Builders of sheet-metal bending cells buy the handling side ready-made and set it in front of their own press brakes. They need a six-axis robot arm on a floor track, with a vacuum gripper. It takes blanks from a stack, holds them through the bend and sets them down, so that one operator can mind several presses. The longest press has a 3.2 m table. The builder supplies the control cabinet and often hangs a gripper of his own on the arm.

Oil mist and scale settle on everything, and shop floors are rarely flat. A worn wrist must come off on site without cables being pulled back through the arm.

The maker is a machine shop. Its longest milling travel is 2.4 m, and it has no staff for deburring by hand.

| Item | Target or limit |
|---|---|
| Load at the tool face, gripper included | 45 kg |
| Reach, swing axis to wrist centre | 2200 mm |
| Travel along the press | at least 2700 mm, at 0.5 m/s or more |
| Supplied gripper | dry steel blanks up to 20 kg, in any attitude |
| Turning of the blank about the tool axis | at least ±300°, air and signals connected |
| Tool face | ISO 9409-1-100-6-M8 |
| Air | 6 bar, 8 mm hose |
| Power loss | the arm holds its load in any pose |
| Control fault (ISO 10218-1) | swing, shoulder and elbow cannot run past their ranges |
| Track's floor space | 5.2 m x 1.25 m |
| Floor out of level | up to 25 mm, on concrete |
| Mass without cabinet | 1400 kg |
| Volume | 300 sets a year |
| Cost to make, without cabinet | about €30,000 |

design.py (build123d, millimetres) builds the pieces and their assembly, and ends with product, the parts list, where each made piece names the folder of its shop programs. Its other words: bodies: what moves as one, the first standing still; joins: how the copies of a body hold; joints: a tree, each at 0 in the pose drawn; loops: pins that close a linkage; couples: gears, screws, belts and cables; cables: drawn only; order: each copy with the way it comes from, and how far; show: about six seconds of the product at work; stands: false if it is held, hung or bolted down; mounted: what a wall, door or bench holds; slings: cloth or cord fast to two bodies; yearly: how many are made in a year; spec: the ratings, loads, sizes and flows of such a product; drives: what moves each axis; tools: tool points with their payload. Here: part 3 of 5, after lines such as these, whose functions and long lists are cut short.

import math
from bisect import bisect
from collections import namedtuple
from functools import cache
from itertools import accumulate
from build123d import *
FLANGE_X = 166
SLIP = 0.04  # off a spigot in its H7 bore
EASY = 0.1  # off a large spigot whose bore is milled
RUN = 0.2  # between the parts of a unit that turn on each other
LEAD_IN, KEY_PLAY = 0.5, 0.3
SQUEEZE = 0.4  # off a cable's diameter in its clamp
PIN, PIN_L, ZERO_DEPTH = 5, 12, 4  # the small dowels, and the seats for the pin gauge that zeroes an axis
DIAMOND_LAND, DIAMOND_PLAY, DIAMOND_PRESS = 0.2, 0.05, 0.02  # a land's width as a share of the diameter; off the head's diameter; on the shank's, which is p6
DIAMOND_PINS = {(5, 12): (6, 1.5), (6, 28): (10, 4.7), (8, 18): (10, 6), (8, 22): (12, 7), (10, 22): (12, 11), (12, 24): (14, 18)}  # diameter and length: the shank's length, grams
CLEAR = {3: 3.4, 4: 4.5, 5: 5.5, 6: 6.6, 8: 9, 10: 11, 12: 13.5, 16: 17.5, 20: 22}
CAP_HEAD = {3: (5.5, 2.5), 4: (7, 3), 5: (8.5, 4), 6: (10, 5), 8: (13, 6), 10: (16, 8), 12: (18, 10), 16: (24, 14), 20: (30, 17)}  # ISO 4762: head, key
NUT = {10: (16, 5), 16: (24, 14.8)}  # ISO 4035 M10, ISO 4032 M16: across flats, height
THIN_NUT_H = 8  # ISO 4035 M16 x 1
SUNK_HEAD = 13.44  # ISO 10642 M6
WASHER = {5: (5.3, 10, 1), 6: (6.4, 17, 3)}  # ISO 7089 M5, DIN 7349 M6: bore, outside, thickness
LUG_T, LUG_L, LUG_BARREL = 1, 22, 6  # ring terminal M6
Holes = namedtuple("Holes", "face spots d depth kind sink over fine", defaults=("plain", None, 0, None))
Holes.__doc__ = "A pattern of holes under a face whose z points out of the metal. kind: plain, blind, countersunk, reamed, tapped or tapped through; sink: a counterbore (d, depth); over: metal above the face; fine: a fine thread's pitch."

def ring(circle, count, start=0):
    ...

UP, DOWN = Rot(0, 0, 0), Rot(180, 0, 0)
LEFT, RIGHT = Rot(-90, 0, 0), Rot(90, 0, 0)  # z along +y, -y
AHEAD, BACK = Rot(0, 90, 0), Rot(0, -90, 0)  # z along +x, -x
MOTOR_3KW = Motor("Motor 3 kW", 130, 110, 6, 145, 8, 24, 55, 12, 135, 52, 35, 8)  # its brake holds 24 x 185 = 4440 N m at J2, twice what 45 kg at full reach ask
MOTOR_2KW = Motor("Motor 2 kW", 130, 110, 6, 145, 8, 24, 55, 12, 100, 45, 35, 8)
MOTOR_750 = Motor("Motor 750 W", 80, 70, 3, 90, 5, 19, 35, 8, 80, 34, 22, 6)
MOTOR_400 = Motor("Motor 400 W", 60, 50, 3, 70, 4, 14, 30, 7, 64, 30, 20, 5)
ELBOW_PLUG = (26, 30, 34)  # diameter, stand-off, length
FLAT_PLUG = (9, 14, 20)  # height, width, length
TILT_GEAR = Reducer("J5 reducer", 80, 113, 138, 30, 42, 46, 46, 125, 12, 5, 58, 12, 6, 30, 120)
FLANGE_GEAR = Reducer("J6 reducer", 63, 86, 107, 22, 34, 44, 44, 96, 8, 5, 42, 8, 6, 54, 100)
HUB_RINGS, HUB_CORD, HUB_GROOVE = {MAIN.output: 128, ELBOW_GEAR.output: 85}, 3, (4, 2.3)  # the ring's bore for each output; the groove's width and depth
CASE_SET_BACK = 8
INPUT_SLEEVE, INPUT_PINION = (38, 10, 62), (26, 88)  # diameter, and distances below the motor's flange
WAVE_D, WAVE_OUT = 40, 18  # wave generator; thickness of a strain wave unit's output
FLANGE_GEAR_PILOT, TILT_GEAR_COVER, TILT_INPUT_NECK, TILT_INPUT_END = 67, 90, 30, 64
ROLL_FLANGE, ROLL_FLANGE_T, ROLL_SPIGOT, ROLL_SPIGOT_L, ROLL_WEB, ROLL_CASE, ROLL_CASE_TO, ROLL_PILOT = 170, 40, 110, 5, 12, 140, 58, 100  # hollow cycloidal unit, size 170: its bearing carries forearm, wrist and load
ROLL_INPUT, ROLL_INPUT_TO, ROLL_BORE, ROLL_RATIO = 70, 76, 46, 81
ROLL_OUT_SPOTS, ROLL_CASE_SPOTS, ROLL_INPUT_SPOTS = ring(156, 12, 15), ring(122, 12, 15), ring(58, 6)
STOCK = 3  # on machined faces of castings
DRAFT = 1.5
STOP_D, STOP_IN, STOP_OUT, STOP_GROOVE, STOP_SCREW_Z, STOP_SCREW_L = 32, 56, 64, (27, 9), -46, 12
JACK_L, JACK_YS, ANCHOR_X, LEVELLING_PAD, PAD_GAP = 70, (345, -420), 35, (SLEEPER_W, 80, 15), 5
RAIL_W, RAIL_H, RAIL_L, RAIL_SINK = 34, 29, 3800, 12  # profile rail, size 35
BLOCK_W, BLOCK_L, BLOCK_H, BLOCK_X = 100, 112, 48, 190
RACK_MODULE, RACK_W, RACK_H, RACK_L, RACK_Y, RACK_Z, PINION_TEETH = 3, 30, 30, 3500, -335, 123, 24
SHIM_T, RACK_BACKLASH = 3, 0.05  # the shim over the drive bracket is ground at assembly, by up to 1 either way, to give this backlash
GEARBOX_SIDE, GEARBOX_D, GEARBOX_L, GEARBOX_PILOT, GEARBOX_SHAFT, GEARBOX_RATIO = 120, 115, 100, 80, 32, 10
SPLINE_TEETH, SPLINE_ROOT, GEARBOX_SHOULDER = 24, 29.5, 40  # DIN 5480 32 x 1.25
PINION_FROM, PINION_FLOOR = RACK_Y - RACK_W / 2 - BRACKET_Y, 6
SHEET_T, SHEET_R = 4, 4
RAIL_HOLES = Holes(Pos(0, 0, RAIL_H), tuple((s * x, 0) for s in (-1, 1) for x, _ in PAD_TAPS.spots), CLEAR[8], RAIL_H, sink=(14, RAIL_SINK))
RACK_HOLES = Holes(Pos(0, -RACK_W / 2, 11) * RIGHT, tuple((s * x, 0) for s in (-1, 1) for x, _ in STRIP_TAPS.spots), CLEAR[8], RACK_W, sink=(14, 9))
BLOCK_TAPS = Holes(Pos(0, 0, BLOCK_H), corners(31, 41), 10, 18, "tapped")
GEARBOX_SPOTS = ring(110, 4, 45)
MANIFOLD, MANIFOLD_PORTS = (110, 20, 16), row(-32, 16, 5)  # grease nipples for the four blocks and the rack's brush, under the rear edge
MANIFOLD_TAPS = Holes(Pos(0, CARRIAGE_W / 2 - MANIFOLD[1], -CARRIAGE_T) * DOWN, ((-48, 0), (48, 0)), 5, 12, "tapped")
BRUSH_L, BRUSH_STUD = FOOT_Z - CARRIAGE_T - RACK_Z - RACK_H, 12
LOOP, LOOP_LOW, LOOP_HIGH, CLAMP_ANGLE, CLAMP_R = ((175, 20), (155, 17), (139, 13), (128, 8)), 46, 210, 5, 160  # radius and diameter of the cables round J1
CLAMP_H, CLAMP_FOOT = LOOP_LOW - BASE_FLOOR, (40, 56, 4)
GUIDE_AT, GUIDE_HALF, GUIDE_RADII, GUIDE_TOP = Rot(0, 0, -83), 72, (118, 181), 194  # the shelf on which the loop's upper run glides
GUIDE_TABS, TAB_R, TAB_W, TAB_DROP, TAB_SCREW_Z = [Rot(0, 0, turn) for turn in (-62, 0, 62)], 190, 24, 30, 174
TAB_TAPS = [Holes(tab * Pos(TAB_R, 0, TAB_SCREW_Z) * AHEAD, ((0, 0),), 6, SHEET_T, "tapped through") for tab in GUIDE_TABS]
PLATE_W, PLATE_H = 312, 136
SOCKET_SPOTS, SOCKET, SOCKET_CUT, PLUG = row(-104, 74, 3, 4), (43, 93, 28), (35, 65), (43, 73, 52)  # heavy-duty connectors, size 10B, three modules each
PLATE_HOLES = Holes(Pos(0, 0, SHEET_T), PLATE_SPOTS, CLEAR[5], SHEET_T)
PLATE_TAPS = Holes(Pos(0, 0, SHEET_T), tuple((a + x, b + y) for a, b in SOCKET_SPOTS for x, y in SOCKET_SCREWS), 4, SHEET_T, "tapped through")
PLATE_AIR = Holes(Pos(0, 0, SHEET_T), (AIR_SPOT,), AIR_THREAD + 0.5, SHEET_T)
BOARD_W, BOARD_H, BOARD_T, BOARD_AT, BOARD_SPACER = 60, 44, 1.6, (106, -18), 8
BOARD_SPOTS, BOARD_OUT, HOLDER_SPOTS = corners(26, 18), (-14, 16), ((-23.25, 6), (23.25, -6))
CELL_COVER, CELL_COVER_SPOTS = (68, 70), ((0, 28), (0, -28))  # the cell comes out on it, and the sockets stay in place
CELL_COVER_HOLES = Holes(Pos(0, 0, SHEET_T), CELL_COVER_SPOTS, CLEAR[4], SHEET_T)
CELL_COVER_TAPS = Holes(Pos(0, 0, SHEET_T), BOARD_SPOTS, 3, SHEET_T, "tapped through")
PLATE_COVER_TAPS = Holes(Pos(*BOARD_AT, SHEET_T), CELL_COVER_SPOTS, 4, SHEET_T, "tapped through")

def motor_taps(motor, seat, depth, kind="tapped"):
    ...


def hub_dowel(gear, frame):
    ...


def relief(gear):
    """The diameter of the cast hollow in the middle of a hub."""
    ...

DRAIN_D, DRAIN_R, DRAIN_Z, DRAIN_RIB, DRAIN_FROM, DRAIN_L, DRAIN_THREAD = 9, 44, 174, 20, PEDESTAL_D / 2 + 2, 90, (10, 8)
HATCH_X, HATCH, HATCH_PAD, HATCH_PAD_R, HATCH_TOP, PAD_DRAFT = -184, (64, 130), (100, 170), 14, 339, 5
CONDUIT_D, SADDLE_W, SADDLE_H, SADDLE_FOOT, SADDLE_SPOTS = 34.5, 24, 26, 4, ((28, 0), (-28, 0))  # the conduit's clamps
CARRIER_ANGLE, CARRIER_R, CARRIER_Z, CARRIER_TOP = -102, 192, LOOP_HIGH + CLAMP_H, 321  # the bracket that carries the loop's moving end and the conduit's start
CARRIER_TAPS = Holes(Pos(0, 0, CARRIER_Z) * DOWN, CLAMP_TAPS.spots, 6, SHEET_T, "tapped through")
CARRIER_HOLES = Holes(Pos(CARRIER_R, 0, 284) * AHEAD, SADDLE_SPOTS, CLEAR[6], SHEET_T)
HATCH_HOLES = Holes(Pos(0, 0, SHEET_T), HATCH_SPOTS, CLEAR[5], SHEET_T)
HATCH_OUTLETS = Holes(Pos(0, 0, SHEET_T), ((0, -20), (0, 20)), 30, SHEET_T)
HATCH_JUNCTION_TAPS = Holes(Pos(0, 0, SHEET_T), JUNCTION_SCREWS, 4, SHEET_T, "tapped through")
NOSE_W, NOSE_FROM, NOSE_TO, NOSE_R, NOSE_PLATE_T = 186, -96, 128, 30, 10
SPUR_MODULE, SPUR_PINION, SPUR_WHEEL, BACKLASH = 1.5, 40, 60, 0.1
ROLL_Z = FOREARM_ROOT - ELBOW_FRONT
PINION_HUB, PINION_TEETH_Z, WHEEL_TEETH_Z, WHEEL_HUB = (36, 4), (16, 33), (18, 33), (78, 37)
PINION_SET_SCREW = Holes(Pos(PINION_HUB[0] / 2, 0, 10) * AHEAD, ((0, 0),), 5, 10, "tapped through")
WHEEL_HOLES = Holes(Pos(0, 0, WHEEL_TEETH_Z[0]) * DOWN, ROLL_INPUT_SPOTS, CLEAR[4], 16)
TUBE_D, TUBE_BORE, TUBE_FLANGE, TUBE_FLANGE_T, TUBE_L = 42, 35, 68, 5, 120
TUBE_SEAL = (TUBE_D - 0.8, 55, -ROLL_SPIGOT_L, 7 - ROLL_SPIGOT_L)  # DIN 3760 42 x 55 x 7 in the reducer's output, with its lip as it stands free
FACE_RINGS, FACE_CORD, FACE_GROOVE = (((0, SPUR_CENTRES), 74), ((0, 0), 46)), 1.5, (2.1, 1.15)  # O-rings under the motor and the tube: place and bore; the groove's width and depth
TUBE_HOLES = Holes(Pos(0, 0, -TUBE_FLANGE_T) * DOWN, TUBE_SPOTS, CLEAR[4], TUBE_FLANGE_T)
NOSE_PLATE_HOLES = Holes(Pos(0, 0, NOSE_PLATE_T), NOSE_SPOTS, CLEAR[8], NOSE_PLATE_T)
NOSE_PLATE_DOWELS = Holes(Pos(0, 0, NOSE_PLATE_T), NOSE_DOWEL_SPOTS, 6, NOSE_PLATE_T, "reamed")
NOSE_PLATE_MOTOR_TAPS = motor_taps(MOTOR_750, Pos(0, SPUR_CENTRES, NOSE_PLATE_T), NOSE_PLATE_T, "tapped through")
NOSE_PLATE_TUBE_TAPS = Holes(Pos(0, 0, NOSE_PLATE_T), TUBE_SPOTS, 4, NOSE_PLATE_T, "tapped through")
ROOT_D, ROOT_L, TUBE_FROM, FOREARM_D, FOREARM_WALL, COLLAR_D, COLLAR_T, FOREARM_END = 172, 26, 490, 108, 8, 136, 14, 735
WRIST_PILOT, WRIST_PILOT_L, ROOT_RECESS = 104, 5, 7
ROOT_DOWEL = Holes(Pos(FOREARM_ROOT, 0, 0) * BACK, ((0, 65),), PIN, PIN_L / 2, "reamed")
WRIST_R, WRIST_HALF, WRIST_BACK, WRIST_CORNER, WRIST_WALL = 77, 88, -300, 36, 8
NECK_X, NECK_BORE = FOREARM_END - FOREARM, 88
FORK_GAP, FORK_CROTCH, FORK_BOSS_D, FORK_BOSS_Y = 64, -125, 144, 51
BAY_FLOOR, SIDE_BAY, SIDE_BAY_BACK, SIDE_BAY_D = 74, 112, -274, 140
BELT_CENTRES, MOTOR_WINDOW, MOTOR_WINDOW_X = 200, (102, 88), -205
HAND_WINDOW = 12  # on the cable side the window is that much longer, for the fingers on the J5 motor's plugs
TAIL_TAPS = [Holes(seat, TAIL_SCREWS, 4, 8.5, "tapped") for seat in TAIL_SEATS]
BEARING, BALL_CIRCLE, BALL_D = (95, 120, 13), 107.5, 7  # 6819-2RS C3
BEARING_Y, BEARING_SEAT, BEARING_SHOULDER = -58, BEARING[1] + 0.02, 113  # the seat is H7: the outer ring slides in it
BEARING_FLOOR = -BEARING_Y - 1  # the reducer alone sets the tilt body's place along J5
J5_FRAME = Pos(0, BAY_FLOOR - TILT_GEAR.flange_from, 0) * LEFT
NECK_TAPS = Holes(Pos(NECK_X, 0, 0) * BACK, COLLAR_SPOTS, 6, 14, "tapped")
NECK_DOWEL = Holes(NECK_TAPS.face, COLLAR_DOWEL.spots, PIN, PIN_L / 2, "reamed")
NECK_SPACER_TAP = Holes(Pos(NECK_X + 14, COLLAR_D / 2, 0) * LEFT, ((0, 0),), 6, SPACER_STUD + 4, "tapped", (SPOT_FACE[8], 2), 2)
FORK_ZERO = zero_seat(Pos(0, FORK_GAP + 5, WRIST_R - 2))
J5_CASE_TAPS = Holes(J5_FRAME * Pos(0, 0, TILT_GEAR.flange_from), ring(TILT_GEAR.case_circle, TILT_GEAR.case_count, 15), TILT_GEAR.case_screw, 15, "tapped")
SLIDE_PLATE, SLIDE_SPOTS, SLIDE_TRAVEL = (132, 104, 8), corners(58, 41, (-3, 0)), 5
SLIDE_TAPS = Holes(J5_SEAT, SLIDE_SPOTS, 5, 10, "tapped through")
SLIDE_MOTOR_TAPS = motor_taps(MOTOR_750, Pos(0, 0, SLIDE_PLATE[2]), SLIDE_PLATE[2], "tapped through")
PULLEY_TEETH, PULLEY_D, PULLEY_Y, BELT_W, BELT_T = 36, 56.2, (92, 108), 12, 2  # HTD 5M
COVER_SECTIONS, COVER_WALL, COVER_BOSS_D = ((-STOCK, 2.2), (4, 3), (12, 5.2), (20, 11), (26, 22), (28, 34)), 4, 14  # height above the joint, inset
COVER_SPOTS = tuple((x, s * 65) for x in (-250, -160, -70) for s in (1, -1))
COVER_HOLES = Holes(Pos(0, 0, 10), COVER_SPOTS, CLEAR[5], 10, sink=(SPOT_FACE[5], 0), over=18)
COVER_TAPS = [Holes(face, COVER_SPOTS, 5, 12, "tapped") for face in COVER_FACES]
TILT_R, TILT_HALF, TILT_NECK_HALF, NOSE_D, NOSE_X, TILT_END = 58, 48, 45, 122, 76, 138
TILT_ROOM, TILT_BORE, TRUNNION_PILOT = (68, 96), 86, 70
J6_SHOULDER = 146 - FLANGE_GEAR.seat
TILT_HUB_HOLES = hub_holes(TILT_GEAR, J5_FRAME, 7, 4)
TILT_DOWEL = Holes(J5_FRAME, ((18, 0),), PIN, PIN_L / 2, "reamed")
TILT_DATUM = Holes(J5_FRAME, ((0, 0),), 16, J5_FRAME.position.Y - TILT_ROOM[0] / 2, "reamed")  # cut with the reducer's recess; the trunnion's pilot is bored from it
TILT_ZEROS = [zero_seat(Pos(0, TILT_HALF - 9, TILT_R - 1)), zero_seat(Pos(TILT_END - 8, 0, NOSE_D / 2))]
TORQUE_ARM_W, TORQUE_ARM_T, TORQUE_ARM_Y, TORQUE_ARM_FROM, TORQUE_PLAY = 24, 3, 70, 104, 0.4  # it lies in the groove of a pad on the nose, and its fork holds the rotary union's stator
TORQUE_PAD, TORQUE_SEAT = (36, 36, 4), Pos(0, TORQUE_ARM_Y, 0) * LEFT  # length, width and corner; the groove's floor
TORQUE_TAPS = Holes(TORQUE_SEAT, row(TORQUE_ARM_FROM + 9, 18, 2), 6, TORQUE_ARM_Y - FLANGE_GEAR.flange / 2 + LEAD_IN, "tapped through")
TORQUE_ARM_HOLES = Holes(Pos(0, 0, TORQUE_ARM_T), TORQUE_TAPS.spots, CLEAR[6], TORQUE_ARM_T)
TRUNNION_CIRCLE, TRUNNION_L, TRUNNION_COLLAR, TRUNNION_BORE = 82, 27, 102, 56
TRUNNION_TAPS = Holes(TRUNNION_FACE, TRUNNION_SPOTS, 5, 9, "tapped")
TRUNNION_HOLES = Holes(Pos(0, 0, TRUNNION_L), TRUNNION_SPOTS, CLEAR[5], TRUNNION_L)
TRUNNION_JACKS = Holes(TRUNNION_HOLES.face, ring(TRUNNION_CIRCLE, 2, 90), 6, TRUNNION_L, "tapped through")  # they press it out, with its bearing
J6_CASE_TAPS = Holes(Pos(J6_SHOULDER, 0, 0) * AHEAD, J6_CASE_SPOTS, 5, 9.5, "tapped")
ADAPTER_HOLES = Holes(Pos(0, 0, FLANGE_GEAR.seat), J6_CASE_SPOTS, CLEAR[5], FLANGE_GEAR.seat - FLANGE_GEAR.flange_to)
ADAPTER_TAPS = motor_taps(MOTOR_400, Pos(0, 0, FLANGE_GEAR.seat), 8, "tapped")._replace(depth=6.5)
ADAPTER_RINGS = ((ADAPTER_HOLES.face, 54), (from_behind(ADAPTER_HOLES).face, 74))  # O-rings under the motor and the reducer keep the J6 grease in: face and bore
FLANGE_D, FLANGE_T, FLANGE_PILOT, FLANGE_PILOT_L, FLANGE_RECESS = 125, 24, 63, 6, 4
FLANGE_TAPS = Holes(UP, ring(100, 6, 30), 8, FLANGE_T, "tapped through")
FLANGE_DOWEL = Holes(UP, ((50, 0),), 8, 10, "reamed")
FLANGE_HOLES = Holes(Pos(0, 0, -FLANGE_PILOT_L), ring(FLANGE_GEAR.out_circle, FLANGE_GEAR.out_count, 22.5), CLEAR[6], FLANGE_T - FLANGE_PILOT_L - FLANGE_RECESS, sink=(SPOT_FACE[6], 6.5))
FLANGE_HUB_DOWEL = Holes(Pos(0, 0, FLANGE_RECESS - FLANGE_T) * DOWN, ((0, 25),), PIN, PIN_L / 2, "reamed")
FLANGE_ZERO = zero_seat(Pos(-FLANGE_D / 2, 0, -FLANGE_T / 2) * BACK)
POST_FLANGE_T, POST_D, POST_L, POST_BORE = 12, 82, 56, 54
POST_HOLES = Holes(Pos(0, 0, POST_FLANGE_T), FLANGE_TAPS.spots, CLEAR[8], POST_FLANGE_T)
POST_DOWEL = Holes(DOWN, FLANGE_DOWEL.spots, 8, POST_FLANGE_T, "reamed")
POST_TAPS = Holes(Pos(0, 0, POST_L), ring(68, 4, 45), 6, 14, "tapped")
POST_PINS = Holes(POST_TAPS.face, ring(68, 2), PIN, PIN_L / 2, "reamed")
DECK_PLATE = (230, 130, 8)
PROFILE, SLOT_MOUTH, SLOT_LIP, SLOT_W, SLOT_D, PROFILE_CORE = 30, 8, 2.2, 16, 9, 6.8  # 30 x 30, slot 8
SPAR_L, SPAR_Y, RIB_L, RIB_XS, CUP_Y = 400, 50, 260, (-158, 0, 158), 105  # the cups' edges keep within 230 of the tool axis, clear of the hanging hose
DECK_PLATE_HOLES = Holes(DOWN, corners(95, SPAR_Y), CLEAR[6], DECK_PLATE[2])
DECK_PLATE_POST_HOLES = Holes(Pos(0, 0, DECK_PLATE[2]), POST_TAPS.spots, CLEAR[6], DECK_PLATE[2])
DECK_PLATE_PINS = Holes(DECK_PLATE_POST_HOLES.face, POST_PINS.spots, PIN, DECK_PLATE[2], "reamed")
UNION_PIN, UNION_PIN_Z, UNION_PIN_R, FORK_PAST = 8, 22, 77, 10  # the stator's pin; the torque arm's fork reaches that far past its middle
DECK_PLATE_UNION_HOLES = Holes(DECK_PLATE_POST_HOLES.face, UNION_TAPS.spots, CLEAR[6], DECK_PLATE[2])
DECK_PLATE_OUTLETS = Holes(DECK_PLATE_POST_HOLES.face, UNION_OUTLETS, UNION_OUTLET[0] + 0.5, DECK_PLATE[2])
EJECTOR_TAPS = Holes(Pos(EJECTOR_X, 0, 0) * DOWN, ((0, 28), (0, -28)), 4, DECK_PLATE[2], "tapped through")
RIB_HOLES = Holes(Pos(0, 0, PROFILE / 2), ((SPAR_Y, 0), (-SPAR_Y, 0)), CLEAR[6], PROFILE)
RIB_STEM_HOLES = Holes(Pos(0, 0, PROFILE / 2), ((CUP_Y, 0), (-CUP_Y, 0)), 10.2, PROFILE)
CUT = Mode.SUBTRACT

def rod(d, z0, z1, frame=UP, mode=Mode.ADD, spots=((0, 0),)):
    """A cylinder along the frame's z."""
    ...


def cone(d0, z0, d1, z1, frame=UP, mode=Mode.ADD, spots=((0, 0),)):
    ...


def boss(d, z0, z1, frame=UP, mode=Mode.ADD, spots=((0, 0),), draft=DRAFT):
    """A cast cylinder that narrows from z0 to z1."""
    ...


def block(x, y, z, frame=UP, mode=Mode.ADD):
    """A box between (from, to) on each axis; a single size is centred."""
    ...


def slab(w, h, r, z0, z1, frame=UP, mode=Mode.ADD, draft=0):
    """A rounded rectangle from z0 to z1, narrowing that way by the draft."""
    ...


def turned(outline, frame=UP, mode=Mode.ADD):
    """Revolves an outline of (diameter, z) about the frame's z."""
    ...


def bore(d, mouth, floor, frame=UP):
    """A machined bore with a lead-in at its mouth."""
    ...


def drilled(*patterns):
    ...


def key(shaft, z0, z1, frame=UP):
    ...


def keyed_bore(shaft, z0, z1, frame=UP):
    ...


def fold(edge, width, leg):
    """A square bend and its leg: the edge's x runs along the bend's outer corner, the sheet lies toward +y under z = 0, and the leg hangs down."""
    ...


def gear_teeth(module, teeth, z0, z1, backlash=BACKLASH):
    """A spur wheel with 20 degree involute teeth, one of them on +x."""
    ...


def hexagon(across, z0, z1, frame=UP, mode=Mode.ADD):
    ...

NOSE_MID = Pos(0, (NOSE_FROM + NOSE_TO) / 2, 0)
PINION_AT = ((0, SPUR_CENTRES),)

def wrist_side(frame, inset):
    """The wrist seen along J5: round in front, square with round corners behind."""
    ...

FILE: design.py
def side_bay(frame, inset, z0, z1, mode=CUT):
    """The shallow room under a wrist cover."""
    rod(SIDE_BAY_D - 2 * inset, z0, z1, frame, mode)
    slab(-SIDE_BAY_BACK - inset, SIDE_BAY - 2 * inset, 12, z0, z1, frame * Pos((SIDE_BAY_BACK + inset) / 2, 0, 0), mode)


@cache
def wrist_skin():
    with BuildPart() as skin:
        half = WRIST_HALF + STOCK
        lean = half * math.tan(math.radians(DRAFT))
        loft([wrist_side(Pos(0, y, 0) * RIGHT, inset) for y, inset in ((-half, lean), (0, 0), (half, lean))], ruled=True)
        turned([(0, NECK_X - STOCK - 2), (COLLAR_D, NECK_X - STOCK), (COLLAR_D, NECK_X + 20), (COLLAR_D + 12, WRIST_BACK + 6), (COLLAR_D + 12, WRIST_BACK + 36), (0, WRIST_BACK + 36)], AHEAD)
    return skin.part


@cache
def wrist_room():
    """The fork's gap, the motor's bay with a window to each side, and the way from the neck."""
    with BuildPart() as room:
        slab(300, 2 * FORK_GAP, 20, -WRIST_R - 10, WRIST_R + 10, Pos(FORK_CROTCH + 150, 0, 0))
        for side in (LEFT, RIGHT):
            cone(FORK_BOSS_D + 6, FORK_GAP + 1, FORK_BOSS_D - 2, FORK_BOSS_Y, side, CUT)
        front, back = FORK_CROTCH - WRIST_WALL - 2, WRIST_BACK + 14
        slab(front - back, 2 * (WRIST_R - 2 - WRIST_WALL), 14, -FORK_GAP, FORK_GAP, Pos((front + back) / 2, 0, 0) * RIGHT)
        slab(*MOTOR_WINDOW, 8, -WRIST_HALF, WRIST_HALF, Pos(MOTOR_WINDOW_X, 0, 0) * RIGHT)
        slab(*MOTOR_WINDOW, 8, 0, WRIST_HALF, Pos(MOTOR_WINDOW_X - HAND_WINDOW, 0, 0) * RIGHT)
        rod(TILT_GEAR.barrel - 2 * STOCK, -WRIST_HALF, WRIST_HALF, RIGHT)
        for side in (LEFT, RIGHT):
            side_bay(side, STOCK, BAY_FLOOR + STOCK, WRIST_HALF + STOCK + 1, Mode.ADD)
        rod(NECK_BORE, NECK_X - 10, WRIST_BACK + 20, AHEAD)
    return room.part


@cache
def make_wrist_housing():
    with BuildPart() as wrist:
        add(wrist_skin())
        add(wrist_room(), mode=CUT)
        for side in (LEFT, RIGHT):
            block(800, 200, (WRIST_HALF, WRIST_HALF + 2 * STOCK), side, CUT)
            side_bay(side, 0, BAY_FLOOR, WRIST_HALF)
        rod(2 * COLLAR_D, NECK_X - 10, NECK_X, AHEAD, CUT)
        bore(WRIST_PILOT, NECK_X, NECK_X + WRIST_PILOT_L + 1, AHEAD)
        bore(TILT_GEAR.barrel, BAY_FLOOR, FORK_BOSS_Y - 1, LEFT)
        bore(BEARING_SEAT, BAY_FLOOR, BEARING_FLOOR, RIGHT)
        rod(BEARING_SHOULDER, FORK_BOSS_Y - 1, BAY_FLOOR, RIGHT, CUT)
        drilled(NECK_TAPS, NECK_DOWEL, NECK_SPACER_TAP, FORK_ZERO, J5_CASE_TAPS, SLIDE_TAPS, *COVER_TAPS, *TAIL_TAPS)
    return wrist.part


@cache
def cover_skin():
    with BuildPart() as skin:
        loft([wrist_side(Pos(0, 0, z), inset) for z, inset in COVER_SECTIONS])
    return skin.part


@cache
def cover_room():
    """The inside of a cover, between its screw bosses."""
    with BuildPart() as room:
        loft([wrist_side(Pos(0, 0, z - (1 if z < 0 else COVER_WALL * min(z / 22, 1))), inset + COVER_WALL + 0.5) for z, inset in COVER_SECTIONS])
        for x, y in COVER_SPOTS:
            slab(COVER_BOSS_D + 4, 2 * COVER_BOSS_D + 4, COVER_BOSS_D / 2 + 1.5, 30, -STOCK - 2, Pos(x, y + math.copysign(COVER_BOSS_D / 2, y), 0), CUT, draft=3)
    return room.part


@cache
def make_wrist_cover():
    with BuildPart() as cover:
        add(cover_skin())
        add(cover_room(), mode=CUT)
        block(800, 200, (-2 * STOCK, 0), mode=CUT)
        drilled(COVER_HOLES)
    return cover.part


@cache
def tilt_skin():
    with BuildPart() as skin:
        end = TILT_END + STOCK
        for side in (LEFT, RIGHT):
            boss(2 * TILT_R, 0, TILT_HALF + STOCK, side)
            slab(NOSE_X + 20, 2 * TILT_R - 4, 10, 0, TILT_NECK_HALF, Pos(NOSE_X / 2, 0, 0) * side, draft=DRAFT)
        turned([(0, NOSE_X - 2), (NOSE_D - 12, NOSE_X), (NOSE_D, NOSE_X + 6), (NOSE_D, end), (0, end + 2)], AHEAD)
        slab(*TORQUE_PAD, TILT_HALF, TORQUE_ARM_Y + STOCK, LEFT * Pos(TORQUE_ARM_FROM + TORQUE_PAD[0] / 2, 0, 0), draft=DRAFT)
    return skin.part


@cache
def tilt_room():
    with BuildPart() as room:
        rear = 14 - TILT_R
        slab(J6_SHOULDER - 12 - rear, TILT_ROOM[1], 30, -TILT_ROOM[0] / 2, TILT_ROOM[0] / 2, Pos((J6_SHOULDER - 12 + rear) / 2, 0, 0) * RIGHT)
        slab(TILT_ROOM[1] - 16, TILT_ROOM[0], 12, 30, J6_SHOULDER - 10, AHEAD)
        turned([(0, J6_SHOULDER - 12), (TILT_BORE - 6, J6_SHOULDER - 12), (TILT_BORE - 6, J6_SHOULDER + STOCK), (FLANGE_GEAR.flange - 6, J6_SHOULDER + STOCK), (FLANGE_GEAR.flange - 6, TILT_END + 10), (0, TILT_END + 10)], AHEAD)
        rod(TRUNNION_PILOT - 6, 0, TILT_HALF + 2 * STOCK, RIGHT)
    return room.part


@cache
def make_tilt_body():
    with BuildPart() as tilt:
        add(tilt_skin())
        add(tilt_room(), mode=CUT)
        for side in (LEFT, RIGHT):
            rod(2 * TILT_R + 4, TILT_HALF, TILT_HALF + 2 * STOCK, side, CUT)
        rod(2 * NOSE_D, TILT_END, TILT_END + 10, AHEAD, CUT)
        bore(TILT_GEAR.output, TILT_HALF, J5_FRAME.position.Y, LEFT)
        bore(TRUNNION_PILOT, TILT_HALF, TILT_ROOM[0] / 2 - 1, RIGHT)
        bore(FLANGE_GEAR.flange, TILT_END, J6_SHOULDER, AHEAD)
        rod(TILT_BORE, J6_SHOULDER - 12, J6_SHOULDER, AHEAD, CUT)
        block((NOSE_X, TILT_END), TORQUE_ARM_W + TORQUE_PLAY, (0, STOCK), TORQUE_SEAT, CUT)
        drilled(TILT_HUB_HOLES, TILT_DOWEL, TILT_DATUM, *TILT_ZEROS, TRUNNION_TAPS, J6_CASE_TAPS, TORQUE_TAPS)
    return tilt.part


# ---------------------------------------------------------------- the arm's plates, gears and turned pieces
@cache
def make_connector_plate():
    with BuildPart() as plate:
        slab(PLATE_W, PLATE_H, 6, 0, SHEET_T)
        for spot in SOCKET_SPOTS:
            slab(*SOCKET_CUT, 3, 0, SHEET_T, Pos(*spot, 0), CUT)
        block(BOARD_W + 2, BOARD_H + 2, (0, SHEET_T), Pos(*BOARD_AT, 0), CUT)
        drilled(PLATE_HOLES, PLATE_TAPS, PLATE_AIR, PLATE_COVER_TAPS)
    return plate.part


@cache
def make_cell_cover():
    with BuildPart() as cover:
        slab(*CELL_COVER, 4, 0, SHEET_T)
        drilled(CELL_COVER_HOLES, CELL_COVER_TAPS)
    return cover.part


def guide_plan():
    """A sector of the base's trough."""
    with BuildSketch(mode=Mode.PRIVATE) as plan:
        with BuildLine():
            inner, outer = (CenterArc((0, 0), r, -GUIDE_HALF, 2 * GUIDE_HALF, mode=Mode.PRIVATE) for r in GUIDE_RADII)
            add([inner, outer])
            Line(inner @ 0, outer @ 0)
            Line(inner @ 1, outer @ 1)
        make_face()
    return plan.sketch


@cache
def make_loop_guide():
    with BuildPart() as guide:
        extrude(Pos(0, 0, GUIDE_TOP) * guide_plan(), amount=SHEET_T, dir=(0, 0, -1))
        for tab in GUIDE_TABS:
            block((CLAMP_R, TAB_R - SHEET_R - SHEET_T), TAB_W, (GUIDE_TOP - SHEET_T, GUIDE_TOP), tab)
            fold(tab * Pos(TAB_R, 0, GUIDE_TOP) * Rot(0, 0, 90), (-TAB_W / 2, TAB_W / 2), TAB_DROP)
        drilled(*TAB_TAPS)
    return guide.part


@cache
def make_harness_bracket():
    with BuildPart() as bracket:
        length, width, _ = CLAMP_FOOT
        block((CLAMP_R - length / 2, CARRIER_R - SHEET_R - SHEET_T), width, (CARRIER_Z, CARRIER_Z + SHEET_T))
        fold(Pos(CARRIER_R, 0, CARRIER_Z) * Rot(0, 0, -90) * DOWN, (-width / 2, width / 2), CARRIER_TOP - CARRIER_Z)
        drilled(CARRIER_TAPS, CARRIER_HOLES)
    return bracket.part


@cache
def make_board():
    with BuildPart() as board:
        block(BOARD_W, BOARD_H, (0, BOARD_T))
        rod(3.2, 0, BOARD_T, mode=CUT, spots=BOARD_SPOTS)
        rod(2.6, 0, BOARD_T, mode=CUT, spots=HOLDER_SPOTS)
    return board.part


@cache
def make_hatch():
    with BuildPart() as hatch:
        slab(HATCH_PAD[0] - 2, HATCH_PAD[1] - 2, 13, 0, SHEET_T)
        drilled(HATCH_HOLES, HATCH_OUTLETS, HATCH_JUNCTION_TAPS)
    return hatch.part


@cache
def make_nose_plate():
    with BuildPart() as plate:
        slab(NOSE_W, NOSE_TO - NOSE_FROM, NOSE_R, 0, NOSE_PLATE_T, NOSE_MID)
        bore(MOTOR_750.pilot, 0, NOSE_PLATE_T, Pos(*PINION_AT[0], 0))
        bore(TUBE_D, 0, NOSE_PLATE_T)
        for at, inside in FACE_RINGS:
            (width, depth), middle = FACE_GROOVE, inside + FACE_CORD
            add(Pos(*at, 0) * hoop(middle - width, middle + width, 0, depth), mode=CUT)
        drilled(NOSE_PLATE_HOLES, NOSE_PLATE_DOWELS, NOSE_PLATE_MOTOR_TAPS, NOSE_PLATE_TUBE_TAPS)
    return plate.part

@cache
def make_j4_pinion():
    with BuildPart() as pinion:
        gear_teeth(SPUR_MODULE, SPUR_PINION, *PINION_TEETH_Z)
        rod(*PINION_HUB, PINION_TEETH_Z[0])
        keyed_bore(MOTOR_750.shaft, PINION_HUB[1], PINION_TEETH_Z[1])
        drilled(PINION_SET_SCREW)
    return pinion.part


@cache
def make_j4_wheel():
    with BuildPart() as wheel:
        gear_teeth(SPUR_MODULE, SPUR_WHEEL, *WHEEL_TEETH_Z)
        rod(WHEEL_HUB[0], WHEEL_TEETH_Z[1], WHEEL_HUB[1])
        rod(ROLL_BORE, WHEEL_TEETH_Z[0], WHEEL_HUB[1], mode=CUT)
        bore(ROLL_INPUT, WHEEL_HUB[1], ROLL_Z - ROLL_INPUT_TO)
        drilled(WHEEL_HOLES)
    return wheel.part


@cache
def make_cable_tube():
    with BuildPart() as tube:
        d, back = TUBE_D - SLIP, -TUBE_FLANGE_T
        turned([(TUBE_BORE + 3, back), (TUBE_FLANGE, back), (TUBE_FLANGE, 0), (d, 0), (d, TUBE_L - 3), (d - 2, TUBE_L), (TUBE_BORE + 2, TUBE_L), (TUBE_BORE, TUBE_L - 1), (TUBE_BORE, back + 1.5)])
        drilled(TUBE_HOLES)
    return tube.part


@cache
def make_stop_pin():
    """From its socket's mouth."""
    with BuildPart() as pin:
        rod(STOP_D - EASY, -STOP_IN, STOP_OUT)
        chamfer(pin.edges().filter_by(GeomType.CIRCLE), 1)
        add(hoop(STOP_GROOVE[0], STOP_D, STOP_SCREW_Z - STOP_GROOVE[1] / 2, STOP_SCREW_Z + STOP_GROOVE[1] / 2), mode=CUT)
    return pin.part


@cache
def make_slide_plate():
    with BuildPart() as plate:
        length, width, thick = SLIDE_PLATE
        slab(length, width, 8, 0, thick, Pos(SLIDE_SPOTS[0][0] / 2 + SLIDE_SPOTS[1][0] / 2, 0, 0))
        bore(MOTOR_750.pilot, 0, thick)
        with BuildSketch():
            with Locations(*SLIDE_SPOTS):
                SlotCenterToCenter(SLIDE_TRAVEL, CLEAR[5])
        extrude(amount=thick, mode=CUT)
        drilled(SLIDE_MOTOR_TAPS)
    return plate.part


@cache
def make_trunnion():
    with BuildPart() as trunnion:
        seat, shoulder = BEARING[0] + 0.02, BEARING[2] - BEARING_Y - TILT_HALF  # the seat is k6
        pilot = TRUNNION_PILOT - RUN  # it floats until the screws are tight, so that bearing and reducer run in line
        turned([(TRUNNION_BORE + 2, -5), (pilot - 1, -5), (pilot, -4.5), (pilot, 0), (seat - 2, 0), (seat, 1), (seat, shoulder), (TRUNNION_COLLAR, shoulder), (TRUNNION_COLLAR, TRUNNION_L),
                (TRUNNION_BORE + 4, TRUNNION_L), (TRUNNION_BORE, TRUNNION_L - 2), (TRUNNION_BORE, -4)])
        drilled(TRUNNION_HOLES, TRUNNION_JACKS)
    return trunnion.part


@cache
def make_j6_adapter():
    with BuildPart() as adapter:
        d, front, back = FLANGE_GEAR.flange - EASY, FLANGE_GEAR.flange_to, FLANGE_GEAR.seat
        turned([(0, front), (d, front), (d, back - LEAD_IN), (d - 2 * LEAD_IN, back), (0, back)])
        bore(FLANGE_GEAR_PILOT, front, FLANGE_GEAR.pilot_to + LEAD_IN)
        bore(MOTOR_400.pilot, back, front)
        for face, inside in ADAPTER_RINGS:
            (width, depth), middle = FACE_GROOVE, inside + FACE_CORD
            add(face * hoop(middle - width, middle + width, -depth, 0), mode=CUT)
        drilled(ADAPTER_HOLES, ADAPTER_TAPS)
    return adapter.part


@cache
def make_tool_flange():
    with BuildPart() as flange:
        turned([(0, 0), (FLANGE_D - 2, 0), (FLANGE_D, -1), (FLANGE_D, 1 - FLANGE_T), (FLANGE_D - 2, -FLANGE_T), (0, -FLANGE_T)])
        bore(FLANGE_PILOT, 0, -FLANGE_PILOT_L)
        bore(FLANGE_GEAR.output, -FLANGE_T, FLANGE_RECESS - FLANGE_T)
        rod(20, 0, -FLANGE_T, mode=CUT)
        drilled(FLANGE_TAPS, FLANGE_DOWEL, FLANGE_HOLES, FLANGE_HUB_DOWEL, FLANGE_ZERO)
    return flange.part


# ---------------------------------------------------------------- gripper
@cache
def make_gripper_post():
    with BuildPart() as post:
        pilot, tip = FLANGE_PILOT - SLIP, 1 - FLANGE_PILOT_L
        turned([(POST_BORE, tip), (pilot - 1, tip), (pilot, tip + LEAD_IN), (pilot, 0), (FLANGE_D, 0), (FLANGE_D, POST_FLANGE_T - 1), (FLANGE_D - 2, POST_FLANGE_T), (POST_D, POST_FLANGE_T), (POST_D, POST_L), (POST_BORE, POST_L)])
        drilled(POST_HOLES, POST_DOWEL, POST_TAPS, POST_PINS)
    return post.part


@cache
def make_gripper_plate():
    with BuildPart() as plate:
        slab(*DECK_PLATE[:2], 12, 0, DECK_PLATE[2])
        drilled(DECK_PLATE_HOLES, DECK_PLATE_POST_HOLES, DECK_PLATE_PINS, EJECTOR_TAPS, DECK_PLATE_UNION_HOLES, DECK_PLATE_OUTLETS)
    return plate.part


@cache
def make_torque_arm():
    """Along x from the J5 axis. The fork is open, so that the gripper goes on and off with its union."""
    with BuildPart() as arm:
        tip, slot = FLANGE_X + POST_L - UNION_PIN_Z + FORK_PAST, UNION_PIN + TORQUE_PLAY
        with BuildSketch() as outline:
            with Locations((TORQUE_ARM_FROM, 0)):
                RectangleRounded(tip - TORQUE_ARM_FROM, TORQUE_ARM_W, 3, align=(Align.MIN, Align.CENTER))
            with Locations((tip, 0)):
                SlotCenterToCenter(2 * (FORK_PAST + 2), slot, mode=CUT)
            chamfer(outline.vertices().group_by(Axis.X)[-1].sort_by(Axis.Y)[1:3], 2)
        extrude(amount=TORQUE_ARM_T)
        drilled(TORQUE_ARM_HOLES)
    return arm.part


def profile_outline():
    """A square section with a T-slot in each side."""
    half, mouth, wide = PROFILE / 2, SLOT_MOUTH / 2, SLOT_W / 2
    lip, floor = half - SLOT_LIP, half - SLOT_D
    slot = [(mouth, half), (mouth, lip), (wide, lip), (wide, lip - 2.6), (mouth, floor)]
    side = [(half, half - 1), (half - 1, half), *slot, *[(-x, y) for x, y in slot[::-1]]]
    return [((x, y), (-y, x), (-x, -y), (y, -x))[k] for k in range(4) for x, y in side]


def profile(length):
    with BuildSketch(Plane.YZ.offset(-length / 2)) as section_:
        Polygon(*profile_outline(), align=None)
        Circle(PROFILE_CORE / 2, mode=CUT)
    extrude(section_.sketch, amount=length, dir=(1, 0, 0))


@cache
def make_spar():
    with BuildPart() as spar:
        profile(SPAR_L)
    return spar.part


@cache
def make_rib():
    with BuildPart() as rib:
        profile(RIB_L)
        drilled(RIB_HOLES, RIB_STEM_HOLES)
    return rib.part


# ---------------------------------------------------------------- bought parts
@cache
def cap_screw(m, length):
    with BuildPart() as screw:
        head, socket = CAP_HEAD[m]
        turned([(0, -length), (m - 1, -length), (m, 0.5 - length), (m, 0), (head, 0), (head, 0.9 * m), (head - 0.2 * m, m), (0, m)])
        hexagon(socket, 0.45 * m, m, mode=CUT)
    return screw.part


@cache
def jack_screw():
    """ISO 4017 M16."""
    with BuildPart() as screw:
        turned([(0, -JACK_L), (14.8, -JACK_L), (16, 0.6 - JACK_L), (16, 0), (0, 0)])
        hexagon(NUT[16][0], 0, 10)
    return screw.part


@cache
def sunk_screw(length):
    with BuildPart() as screw:
        turned([(0, -length), (5, -length), (6, 0.5 - length), (6, (6 - SUNK_HEAD) / 2), (SUNK_HEAD, 0), (0, 0)])
        hexagon(4, -2.5, 0, mode=CUT)
    return screw.part


@cache
def set_screw(m, length):
    with BuildPart() as screw:
        turned([(0, -length), (m - 1.2, -length), (m, 0.6 - length), (m, 0), (0, 0)])
        hexagon(m / 2, -0.4 * length, 0, mode=CUT)
    return screw.part


@cache
def nut(m, thin=False):
    with BuildPart() as part:
        height = THIN_NUT_H if thin else NUT[m][1]
        hexagon(NUT[m][0], 0, height)
        rod(m, 0, height, mode=CUT)
    return part.part


@cache
def lock_nut():
    """ISO 7040 M6."""
    with BuildPart() as part:
        hexagon(10, 0, 5.2)
        cone(9.4, 5.2, 8, 7)
        rod(6, 0, 7, mode=CUT)
    return part.part


def washer(m):
    return hoop(*WASHER[m][:2], 0, WASHER[m][2])


@cache
def earth_lug():
    with BuildPart() as lug:
        rod(12, 0, LUG_T)
        block((0, LUG_L), LUG_BARREL - 2, (0, LUG_T))
        rod(LUG_BARREL, LUG_L - 10, LUG_L, Pos(0, 0, LUG_BARREL / 2 + 0.2) * AHEAD)
        rod(6.4, 0, LUG_T, mode=CUT)
    return lug.part


@cache
def conduit_clamp():
    """The conduit runs along y."""
    with BuildPart() as clamp:
        slab(70, SADDLE_W, 4, 0, SADDLE_FOOT)
        block(26, SADDLE_W, (SADDLE_FOOT, SADDLE_H))
        for d, mode in ((CONDUIT_D + 8, Mode.ADD), (CONDUIT_D - SQUEEZE, CUT)):
            rod(d, -SADDLE_W / 2, SADDLE_W / 2, Pos(0, 0, SADDLE_H) * LEFT, mode)
        rod(CLEAR[6], 0, SADDLE_FOOT, mode=CUT, spots=SADDLE_SPOTS)
    return clamp.part


@cache
def dowel(d, length):
    with BuildPart() as pin:
        turned([(0, 0), (0.8 * d, 0), (d, 0.1 * d), (d, length - 0.1 * d), (0.8 * d, length), (0, length)])
    return pin.part


@cache
def diamond_pin(d, length):
    """Its shank is pressed in; its head is relieved to two lands, which lie on y."""
    with BuildPart() as pin:
        head, land, (shank, _) = d - DIAMOND_PLAY, DIAMOND_LAND * d, DIAMOND_PINS[d, length]
        turned([(0, 0), (0.8 * d, 0), (d + DIAMOND_PRESS, 0.1 * d), (d + DIAMOND_PRESS, shank), (head, shank), (head, length - 0.1 * d), (0.8 * d, length), (0, length)])
        flank = math.sqrt(d ** 2 - land ** 2) / 2
        with BuildSketch(Plane.XY.offset(shank)) as reliefs:
            with PolarLocations(0, 2):
                Polygon((land / 2, -flank), (land / 2, -d), (d, 0), (land / 2, d), (land / 2, flank), (0.4 * d, 0), align=None)
        extrude(reliefs.sketch, amount=length - shank, mode=CUT)
    return pin.part


@cache
def o_ring(inside, cord):
    with BuildPart() as seal:
        Torus((inside + cord) / 2, cord / 2)
    return seal.part


@cache
def hoop(inside, outside, z0, z1):
    """A bearing ring, a lip seal or a spacer."""
    with BuildPart() as part:
        turned([(inside, z0), (outside, z0), (outside, z1), (inside, z1)])
    return part.part


def motor_frame(motor, z0, z1, scallops=True):
    """A length of a motor's square housing, hollowed at the corners for the flange screws."""
    with BuildSketch(Plane.XY.offset(z0)) as square:
        Rectangle(motor.side, motor.side)
        chamfer(square.vertices(), motor.side / 16)
        if scallops:
            with PolarLocations(motor.circle / 2 + motor.side / 4, 4, 45):
                SlotCenterToCenter(motor.side / 2, CAP_HEAD[motor.screw][0] + motor.screw, mode=CUT)
    extrude(square.sketch, amount=z1 - z0)


def motor_bearing_size(motor):
    return motor.shaft, 2 * motor.shaft + 4, motor.side // 8


def motor_holes(motor):
    return Holes(Pos(0, 0, motor.flange), ring(motor.circle, 4, 45), CLEAR[motor.screw], motor.flange)


def shaft_tap(motor):
    return Holes(Pos(0, 0, -motor.shaft_l) * DOWN, ((0, 0),), motor.end_screw, 2.5 * motor.end_screw, "tapped")


@cache
def motor_stator(motor):
    with BuildPart() as stator:
        _, bearing, width = motor_bearing_size(motor)
        motor_frame(motor, 0, motor.flange, False)
        motor_frame(motor, motor.flange, motor.stator)
        turned([(0, 0), (motor.pilot - SLIP, 0), (motor.pilot - SLIP, LEAD_IN - motor.pilot_h), (motor.pilot - 1, -motor.pilot_h), (0, -motor.pilot_h)])
        if motor.pilot_h > 5:
            add(hoop(motor.pilot - 3, motor.pilot + 1, -4.6, -2), mode=CUT)
        rod(motor.shaft + 2 * RUN, -motor.pilot_h, 2, mode=CUT)
        rod(bearing, 2, 2 + width, mode=CUT)
        rod(motor.side / 2 + 1, 2 + width, motor.stator, mode=CUT)
        drilled(motor_holes(motor))
    return stator.part


@cache
def motor_rotor(motor):
    with BuildPart() as rotor:
        rod(motor.shaft - SLIP, -motor.shaft_l, motor.stator + motor.brake + motor.encoder / 2)
        rod(motor.side / 2, motor_bearing_size(motor)[2] + 8, motor.stator - 6)
        key(motor.shaft, 1 - motor.shaft_l, -motor.pilot_h - 8)
        drilled(shaft_tap(motor))
    return rotor.part


@cache
def motor_bearing(motor):
    inside, outside, width = motor_bearing_size(motor)
    return hoop(inside, outside, 0, width)


@cache
def motor_brake(motor):
    with BuildPart() as brake:
        _, bearing, width = motor_bearing_size(motor)
        motor_frame(motor, motor.stator, motor.stator + motor.brake)
        rod(bearing, motor.stator, motor.stator + width, mode=CUT)
        rod(motor.shaft + 2 * RUN, motor.stator, motor.stator + motor.brake, mode=CUT)
    return brake.part


@cache
def motor_encoder(motor):
    with BuildPart() as encoder:
        z, d = motor.stator + motor.brake, 0.7 * motor.side
        turned([(motor.shaft + 2 * RUN, z), (d, z), (d - 2, z + motor.encoder - 3), (d - 8, z + motor.encoder), (0, z + motor.encoder), (0, z + 0.6 * motor.encoder), (motor.shaft + 2 * RUN, z + 0.6 * motor.encoder)])
    return encoder.part


@cache
def motor_plug(motor):
    """A keyed plug on the motor's side at x = 0; its lead leaves toward -z."""
    with BuildPart() as plug:
        if motor.side > 100:
            d, stand, length = ELBOW_PLUG
            rod(d + 4, 0, 10, AHEAD)
            rod(d, 0, stand + d / 2, AHEAD)
            rod(d - 3, 0, -length, Pos(stand, 0, 0))
        else:
            block((0, FLAT_PLUG[0]), FLAT_PLUG[1], FLAT_PLUG[2])
    return plug.part


def plug_places(motor, turn):
    """Power with brake, and encoder; turn 0 leads toward the flange."""
    return [Pos(motor.side / 2, s * motor.side * 0.15, motor.stator + motor.brake / 2) * Rot(turn, 0, 0) for s in (1, -1)]


def output_taps(gear):
    return Holes(DOWN, ring(gear.out_circle, gear.out_count, 180 / gear.out_count), gear.out_screw, 2 * gear.out_screw, "tapped")


def case_holes(gear):
    return Holes(Pos(0, 0, gear.flange_to), ring(gear.case_circle, gear.case_count, 180 / gear.case_count), CLEAR[gear.case_screw], gear.flange_to - gear.flange_from)


def main_bearing_places(gear):
    return CASE_SET_BACK + 8, gear.pilot_to - 22


@cache
def main_bearing(gear):
    return hoop(gear.output, gear.barrel - 10, 0, 12)


@cache
def main_seal(gear):
    """The lip seal, with its lip as it stands free."""
    return hoop(gear.output - 2, gear.barrel - 12, CASE_SET_BACK, CASE_SET_BACK + 6)


@cache
def cycloid_case(gear):
    with BuildPart() as case:
        inside, pilot, groove = gear.output + 2 * RUN, gear.barrel - SLIP, gear.pilot_to - 9
        turned([(inside, CASE_SET_BACK), (gear.barrel - 1, CASE_SET_BACK), (gear.barrel - 1, gear.flange_from), (gear.flange, gear.flange_from), (gear.flange, gear.flange_to), (pilot, gear.flange_to),
                (pilot, groove), (pilot - 4.8, groove), (pilot - 4.8, groove + 4), (pilot, groove + 4), (pilot, gear.pilot_to - 1), (pilot - 2, gear.pilot_to), (inside, gear.pilot_to)])
        add([main_seal(gear), *(Pos(0, 0, z) * main_bearing(gear) for z in main_bearing_places(gear))], mode=CUT)
        drilled(case_holes(gear))
    return case.part


@cache
def cycloid_carrier(gear):
    with BuildPart() as carrier:
        d, sleeve, pinion = gear.output - SLIP, gear.seat - INPUT_SLEEVE[2] - 2, gear.seat - INPUT_PINION[1] - 2
        turned([(0, 0), (d - 2, 0), (d, 1), (d, gear.length), (INPUT_SLEEVE[0] + 2, gear.length), (INPUT_SLEEVE[0] + 2, sleeve), (INPUT_PINION[0] + 1, sleeve), (INPUT_PINION[0] + 1, pinion), (0, pinion)])
        (width, depth), middle = HUB_GROOVE, HUB_RINGS[gear.output] + HUB_CORD
        add(hoop(middle - width, middle + width, 0, depth), mode=CUT)
        rod(gear.out_screw, 0, gear.length, mode=CUT, spots=ring(relief(gear) - 20, 3, 60))
        drilled(output_taps(gear), hub_dowel(gear, DOWN))
    return carrier.part


@cache
def input_gear():
    """In the motor's frame."""
    with BuildPart() as gear:
        (sleeve, top, step), (pinion, tip) = INPUT_SLEEVE, INPUT_PINION
        turned([(0, -top), (sleeve, -top), (sleeve, -step), (pinion, -step), (pinion, 1 - tip), (pinion - 2, -tip), (0, -tip)])
        keyed_bore(MOTOR_3KW.shaft, -MOTOR_3KW.shaft_l, -top)
        drilled(Holes(Pos(0, 0, -tip) * DOWN, ((0, 0),), CLEAR[8], tip - MOTOR_3KW.shaft_l, sink=(14, 9)))
    return gear.part


@cache
def wave_bearing(gear):
    """The crossed roller bearing of a strain wave unit."""
    return hoop(gear.output, gear.barrel - 8, CASE_SET_BACK + 1, WAVE_OUT)


@cache
def wave_case(gear):
    with BuildPart() as case:
        pilot, core = FLANGE_GEAR_PILOT if gear is FLANGE_GEAR else TILT_GEAR_COVER, WAVE_D + 3
        turned([(gear.output + 2 * RUN, CASE_SET_BACK), (gear.barrel - 1, CASE_SET_BACK), (gear.barrel - SLIP, CASE_SET_BACK + LEAD_IN), (gear.barrel - SLIP, gear.flange_from), (gear.flange - SLIP, gear.flange_from),
                (gear.flange - SLIP, gear.flange_to), (pilot - SLIP, gear.flange_to), (pilot - SLIP, gear.pilot_to), (core + 2 * RUN, gear.pilot_to), (core + 2 * RUN, WAVE_OUT + RUN), (gear.output + 2 * RUN, WAVE_OUT + RUN)])
        if gear is TILT_GEAR:  # its cover keeps the input shaft in
            add(hoop(TILT_INPUT_NECK + 2 * RUN, pilot - SLIP, gear.flange_to + RUN, gear.pilot_to))
        add(wave_bearing(gear), mode=CUT)
        drilled(case_holes(gear))
    return case.part


@cache
def wave_output(gear):
    with BuildPart() as output:
        d = gear.output - SLIP
        turned([(0, 0), (d - 1, 0), (d, LEAD_IN), (d, WAVE_OUT), (WAVE_D + 3, WAVE_OUT), (WAVE_D + 3, gear.flange_to), (WAVE_D + 2 * RUN, gear.flange_to), (WAVE_D + 2 * RUN, WAVE_OUT), (16, WAVE_OUT),
                (16, WAVE_OUT - 6), (0, WAVE_OUT - 6)])
        drilled(output_taps(gear))
        rod(PIN, 0, PIN_L / 2 + 1, mode=CUT, spots=[(x, -y) for x, y in (FLANGE_HUB_DOWEL if gear is FLANGE_GEAR else TILT_DOWEL).spots])
    return output.part


@cache
def j5_wave_generator():
    with BuildPart() as wave:
        rod(WAVE_D, WAVE_OUT + RUN, TILT_GEAR.flange_to)
        rod(TILT_INPUT_NECK, TILT_GEAR.flange_to, PULLEY_Y[0] - J5_FRAME.position.Y)
        rod(MOTOR_750.shaft - SLIP, TILT_GEAR.length, TILT_INPUT_END)
        key(MOTOR_750.shaft, TILT_GEAR.length, TILT_INPUT_END - 1)
    return wave.part


@cache
def j6_wave_generator():
    with BuildPart() as wave:
        floor = FLANGE_GEAR.seat - MOTOR_400.shaft_l
        rod(WAVE_D, WAVE_OUT + 1, FLANGE_GEAR.length + 2)
        keyed_bore(MOTOR_400.shaft, floor, FLANGE_GEAR.length + 2)
        rod(CLEAR[MOTOR_400.end_screw], WAVE_OUT, floor, mode=CUT)
    return wave.part


ROLL_CASE_TAPS = Holes(Pos(0, 0, ROLL_CASE_TO), ROLL_CASE_SPOTS, 6, 12, "tapped")
ROLL_INPUT_TAPS = Holes(Pos(0, 0, ROLL_INPUT_TO), ROLL_INPUT_SPOTS, 4, 10, "tapped")
ROLL_OUT_HOLES = Holes(Pos(0, 0, ROLL_FLANGE_T), ROLL_OUT_SPOTS, CLEAR[6], ROLL_FLANGE_T)
ROLL_BEARING = (110, 144, ROLL_WEB + RUN, ROLL_FLANGE_T)  # radial and axial rollers


@cache
def roll_output():
    with BuildPart() as output:
        tip = -ROLL_SPIGOT_L
        turned([(ROLL_BORE, tip), (ROLL_SPIGOT - 1, tip), (ROLL_SPIGOT - SLIP, tip + LEAD_IN), (ROLL_SPIGOT - SLIP, 0), (ROLL_FLANGE, 0), (ROLL_FLANGE, ROLL_FLANGE_T), (ROLL_BEARING[1] + SLIP, ROLL_FLANGE_T),
                (ROLL_BEARING[1] + SLIP, ROLL_WEB), (ROLL_BORE, ROLL_WEB)])
        bore(TUBE_SEAL[1] - 0.1, tip, TUBE_SEAL[3])
        drilled(ROLL_OUT_HOLES)
        rod(PIN, 0, PIN_L / 2 + 1, mode=CUT, spots=[ROOT_DOWEL.spots[0][::-1]])
    return output.part


@cache
def roll_case():
    with BuildPart() as case:
        (inner, _, front, back), hollow = ROLL_BEARING, ROLL_INPUT + 2 * RUN
        turned([(hollow, front), (inner, front), (inner, back), (ROLL_CASE, back), (ROLL_CASE, ROLL_CASE_TO), (ROLL_PILOT - SLIP, ROLL_CASE_TO), (ROLL_PILOT - SLIP, ROLL_CASE_TO + 5), (hollow, ROLL_CASE_TO + 5)])
        drilled(ROLL_CASE_TAPS)
    return case.part


@cache
def roll_input():
    with BuildPart() as shaft:
        add(hoop(ROLL_BORE, ROLL_INPUT - SLIP, ROLL_WEB + RUN, ROLL_INPUT_TO))
        drilled(ROLL_INPUT_TAPS)
    return shaft.part


PULLEY_W = PULLEY_Y[1] - PULLEY_Y[0]
PULLEY_TAP = Holes(Pos(PULLEY_D / 2, 0, PULLEY_W / 2) * AHEAD, ((0, 0),), 4, (PULLEY_D - MOTOR_750.shaft) / 2 + 0.5, "tapped through")


@cache
def pulley(flanged):
    with BuildPart() as wheel:
        with BuildSketch():
            Circle(PULLEY_D / 2)
            with PolarLocations(PULLEY_D / 2 - 0.6, PULLEY_TEETH):
                Circle(1.55, mode=CUT)
        extrude(amount=PULLEY_W)
        for z in (0, PULLEY_W - 1) if flanged else ():
            rod(PULLEY_D + 5, z, z + 1)
        keyed_bore(MOTOR_750.shaft, 0, PULLEY_W)
        drilled(PULLEY_TAP)
    return wheel.part


@cache
def belt():
    with BuildPart() as band:
        with BuildSketch(Plane.XY.offset((PULLEY_W - BELT_W) / 2)):
            SlotCenterToCenter(BELT_CENTRES, PULLEY_D + 2 * BELT_T)
            SlotCenterToCenter(BELT_CENTRES, PULLEY_D, mode=CUT)
        extrude(amount=BELT_W)
    return band.part


def rail_section(gap):
    """The waisted section on which the block's balls run."""
    half, top = RAIL_W / 2 + gap, RAIL_H + gap
    side = [(half, 0), (half, 8), (half - 4, 12), (half - 4, 18), (half, 22), (half, top - 2), (half - 2, top)]
    return side + [(-y, z) for y, z in side[::-1]]


@cache
def rail():
    with BuildPart() as part:
        with BuildSketch(Plane.YZ):
            Polygon(*rail_section(0), align=None)
        extrude(amount=RAIL_L / 2, both=True)
        drilled(RAIL_HOLES)
    return part.part


@cache
def rail_block():
    with BuildPart() as part:
        block(BLOCK_L, 70, (7.5, BLOCK_H - 1))
        block(80, BLOCK_W, (BLOCK_H - 18, BLOCK_H))
        with BuildSketch(Plane.YZ):
            Polygon(*rail_section(0.05), align=None)
        extrude(amount=BLOCK_L, both=True, mode=CUT)
        drilled(BLOCK_TAPS._replace(kind="tapped through"))
    return part.part


@cache
def rack():
    """A gap lies at x = 0."""
    with BuildPart() as part:
        pitch, slope = math.pi * RACK_MODULE, math.tan(math.radians(20))
        root, count = RACK_H - 2.25 * RACK_MODULE, int(RACK_L / 2 / pitch) - 1
        mouth, floor = pitch / 4 + RACK_MODULE * slope, pitch / 4 - 1.25 * RACK_MODULE * slope
        teeth = [(k * pitch + x, z) for k in range(count, -count - 1, -1) for x, z in ((mouth, RACK_H), (floor, root), (-floor, root), (-mouth, RACK_H))]
        with BuildSketch(Plane.XZ):
            Polygon((-RACK_L / 2, root), (-RACK_L / 2, 0), (RACK_L / 2, 0), (RACK_L / 2, root), *teeth, align=None)
        extrude(amount=RACK_W / 2, both=True)
        drilled(RACK_HOLES)
    return part.part


PINION_TO = PINION_FROM + RACK_W
GEARBOX_TAPS = Holes(UP, GEARBOX_SPOTS, 8, 16, "tapped")
GEARBOX_MOTOR_TAPS = motor_taps(MOTOR_2KW, Pos(0, 0, -GEARBOX_L) * DOWN, 16, "tapped through")
GEARBOX_SHAFT_TAP = Holes(Pos(0, 0, PINION_TO - PINION_FLOOR), ((0, 0),), 8, 18, "tapped")


def splines(z0, z1, mode=Mode.ADD):
    """The gearbox shaft's splines, which fit the pinion without play."""
    step = 360 / SPLINE_TEETH
    flanks = [ring(d, SPLINE_TEETH, share * step) for d, share in ((SPLINE_ROOT, -0.35), (GEARBOX_SHAFT, -0.15), (GEARBOX_SHAFT, 0.15), (SPLINE_ROOT, 0.35))]
    with BuildSketch(Plane.XY.offset(z0)) as teeth:
        Polygon(*[corner for tooth in zip(*flanks) for corner in tooth], align=None)
    extrude(teeth.sketch, amount=z1 - z0, mode=mode)


@cache
def rack_pinion():
    with BuildPart() as pinion:
        gear_teeth(RACK_MODULE, PINION_TEETH, PINION_FROM, PINION_TO, RACK_BACKLASH)
        splines(PINION_FROM, PINION_TO - PINION_FLOOR, CUT)
        rod(CLEAR[8], PINION_FROM, PINION_TO, mode=CUT)
    return pinion.part


@cache
def grease_manifold():
    """Its nipples look toward -y."""
    with BuildPart() as manifold:
        length, width, height = MANIFOLD
        block(length, width, (0, height))
        for x, _ in MANIFOLD_PORTS:
            turned([(0, 0), (8, 0), (8, 3), (4.5, 4), (4.5, 6), (6.5, 7.5), (4, 10), (0, 10)], Pos(x, -width / 2, height / 2) * RIGHT)
        rod(CLEAR[5], 0, height, mode=CUT, spots=MANIFOLD_TAPS.spots)
    return manifold.part

@cache
def drain_pipe():
    with BuildPart() as pipe:
        d, length = DRAIN_THREAD
        hexagon(14, 0, DRAIN_L)
        rod(d, -length, 0)
        rod(6, -length, DRAIN_L, mode=CUT)
        rod(d, DRAIN_L - length - 2, DRAIN_L, mode=CUT)
    return pipe.part


@cache
def rack_brush():
    with BuildPart() as brush:
        turned([(0, -BRUSH_STUD), (8, -BRUSH_STUD), (8, 0), (14, 0), (14, BRUSH_L - 36), (24, BRUSH_L - 30), (RACK_W - 2, BRUSH_L - RUN), (0, BRUSH_L - RUN)])
        hexagon(17, 0, 16)
    return brush.part


@cache
def gearbox_case():
    """Its flange at z = 0, its shaft toward +z."""
    with BuildPart() as case:
        slab(GEARBOX_SIDE, GEARBOX_SIDE, 12, -24, 0)
        rod(GEARBOX_D, -GEARBOX_L, 0)
        slab(MOTOR_2KW.side, MOTOR_2KW.side, 10, -GEARBOX_L, 16 - GEARBOX_L)
        turned([(0, 0), (GEARBOX_PILOT - SLIP, 0), (GEARBOX_PILOT - SLIP, 7.5), (GEARBOX_PILOT - 1, 8), (0, 8)])
        turned([(0, 8), (GEARBOX_SHOULDER + 2 * RUN, 8), (GEARBOX_SHOULDER + 2 * RUN, -10), (80 + 2 * RUN, -10), (80 + 2 * RUN, -38), (60 + 2 * RUN, -38), (60 + 2 * RUN, -50 - RUN), (48 + 2 * RUN, -50 - RUN), (48 + 2 * RUN, 8 - GEARBOX_L), (MOTOR_2KW.pilot, 8 - GEARBOX_L), (MOTOR_2KW.pilot, -GEARBOX_L), (0, -GEARBOX_L)], mode=CUT)
        drilled(GEARBOX_TAPS, GEARBOX_MOTOR_TAPS)
    return case.part


@cache
def gearbox_output():
    with BuildPart() as shaft:
        turned([(0, PINION_FROM - 1), (GEARBOX_SHOULDER, PINION_FROM - 1), (GEARBOX_SHOULDER, -10 - RUN), (80, -10 - RUN), (80, RUN - 38), (0, RUN - 38)])
        splines(PINION_FROM - 1, PINION_TO - PINION_FLOOR)
        drilled(GEARBOX_SHAFT_TAP)
    return shaft.part


@cache
def gearbox_input():
    """In the motor's frame."""
    with BuildPart() as hub:
        rod(48, -8 - RUN, 38 + RUN - GEARBOX_L)
        rod(60, 50 - GEARBOX_L, 38 + RUN - GEARBOX_L)
        keyed_bore(MOTOR_2KW.shaft, -8, -MOTOR_2KW.shaft_l - 1)
    return hub.part
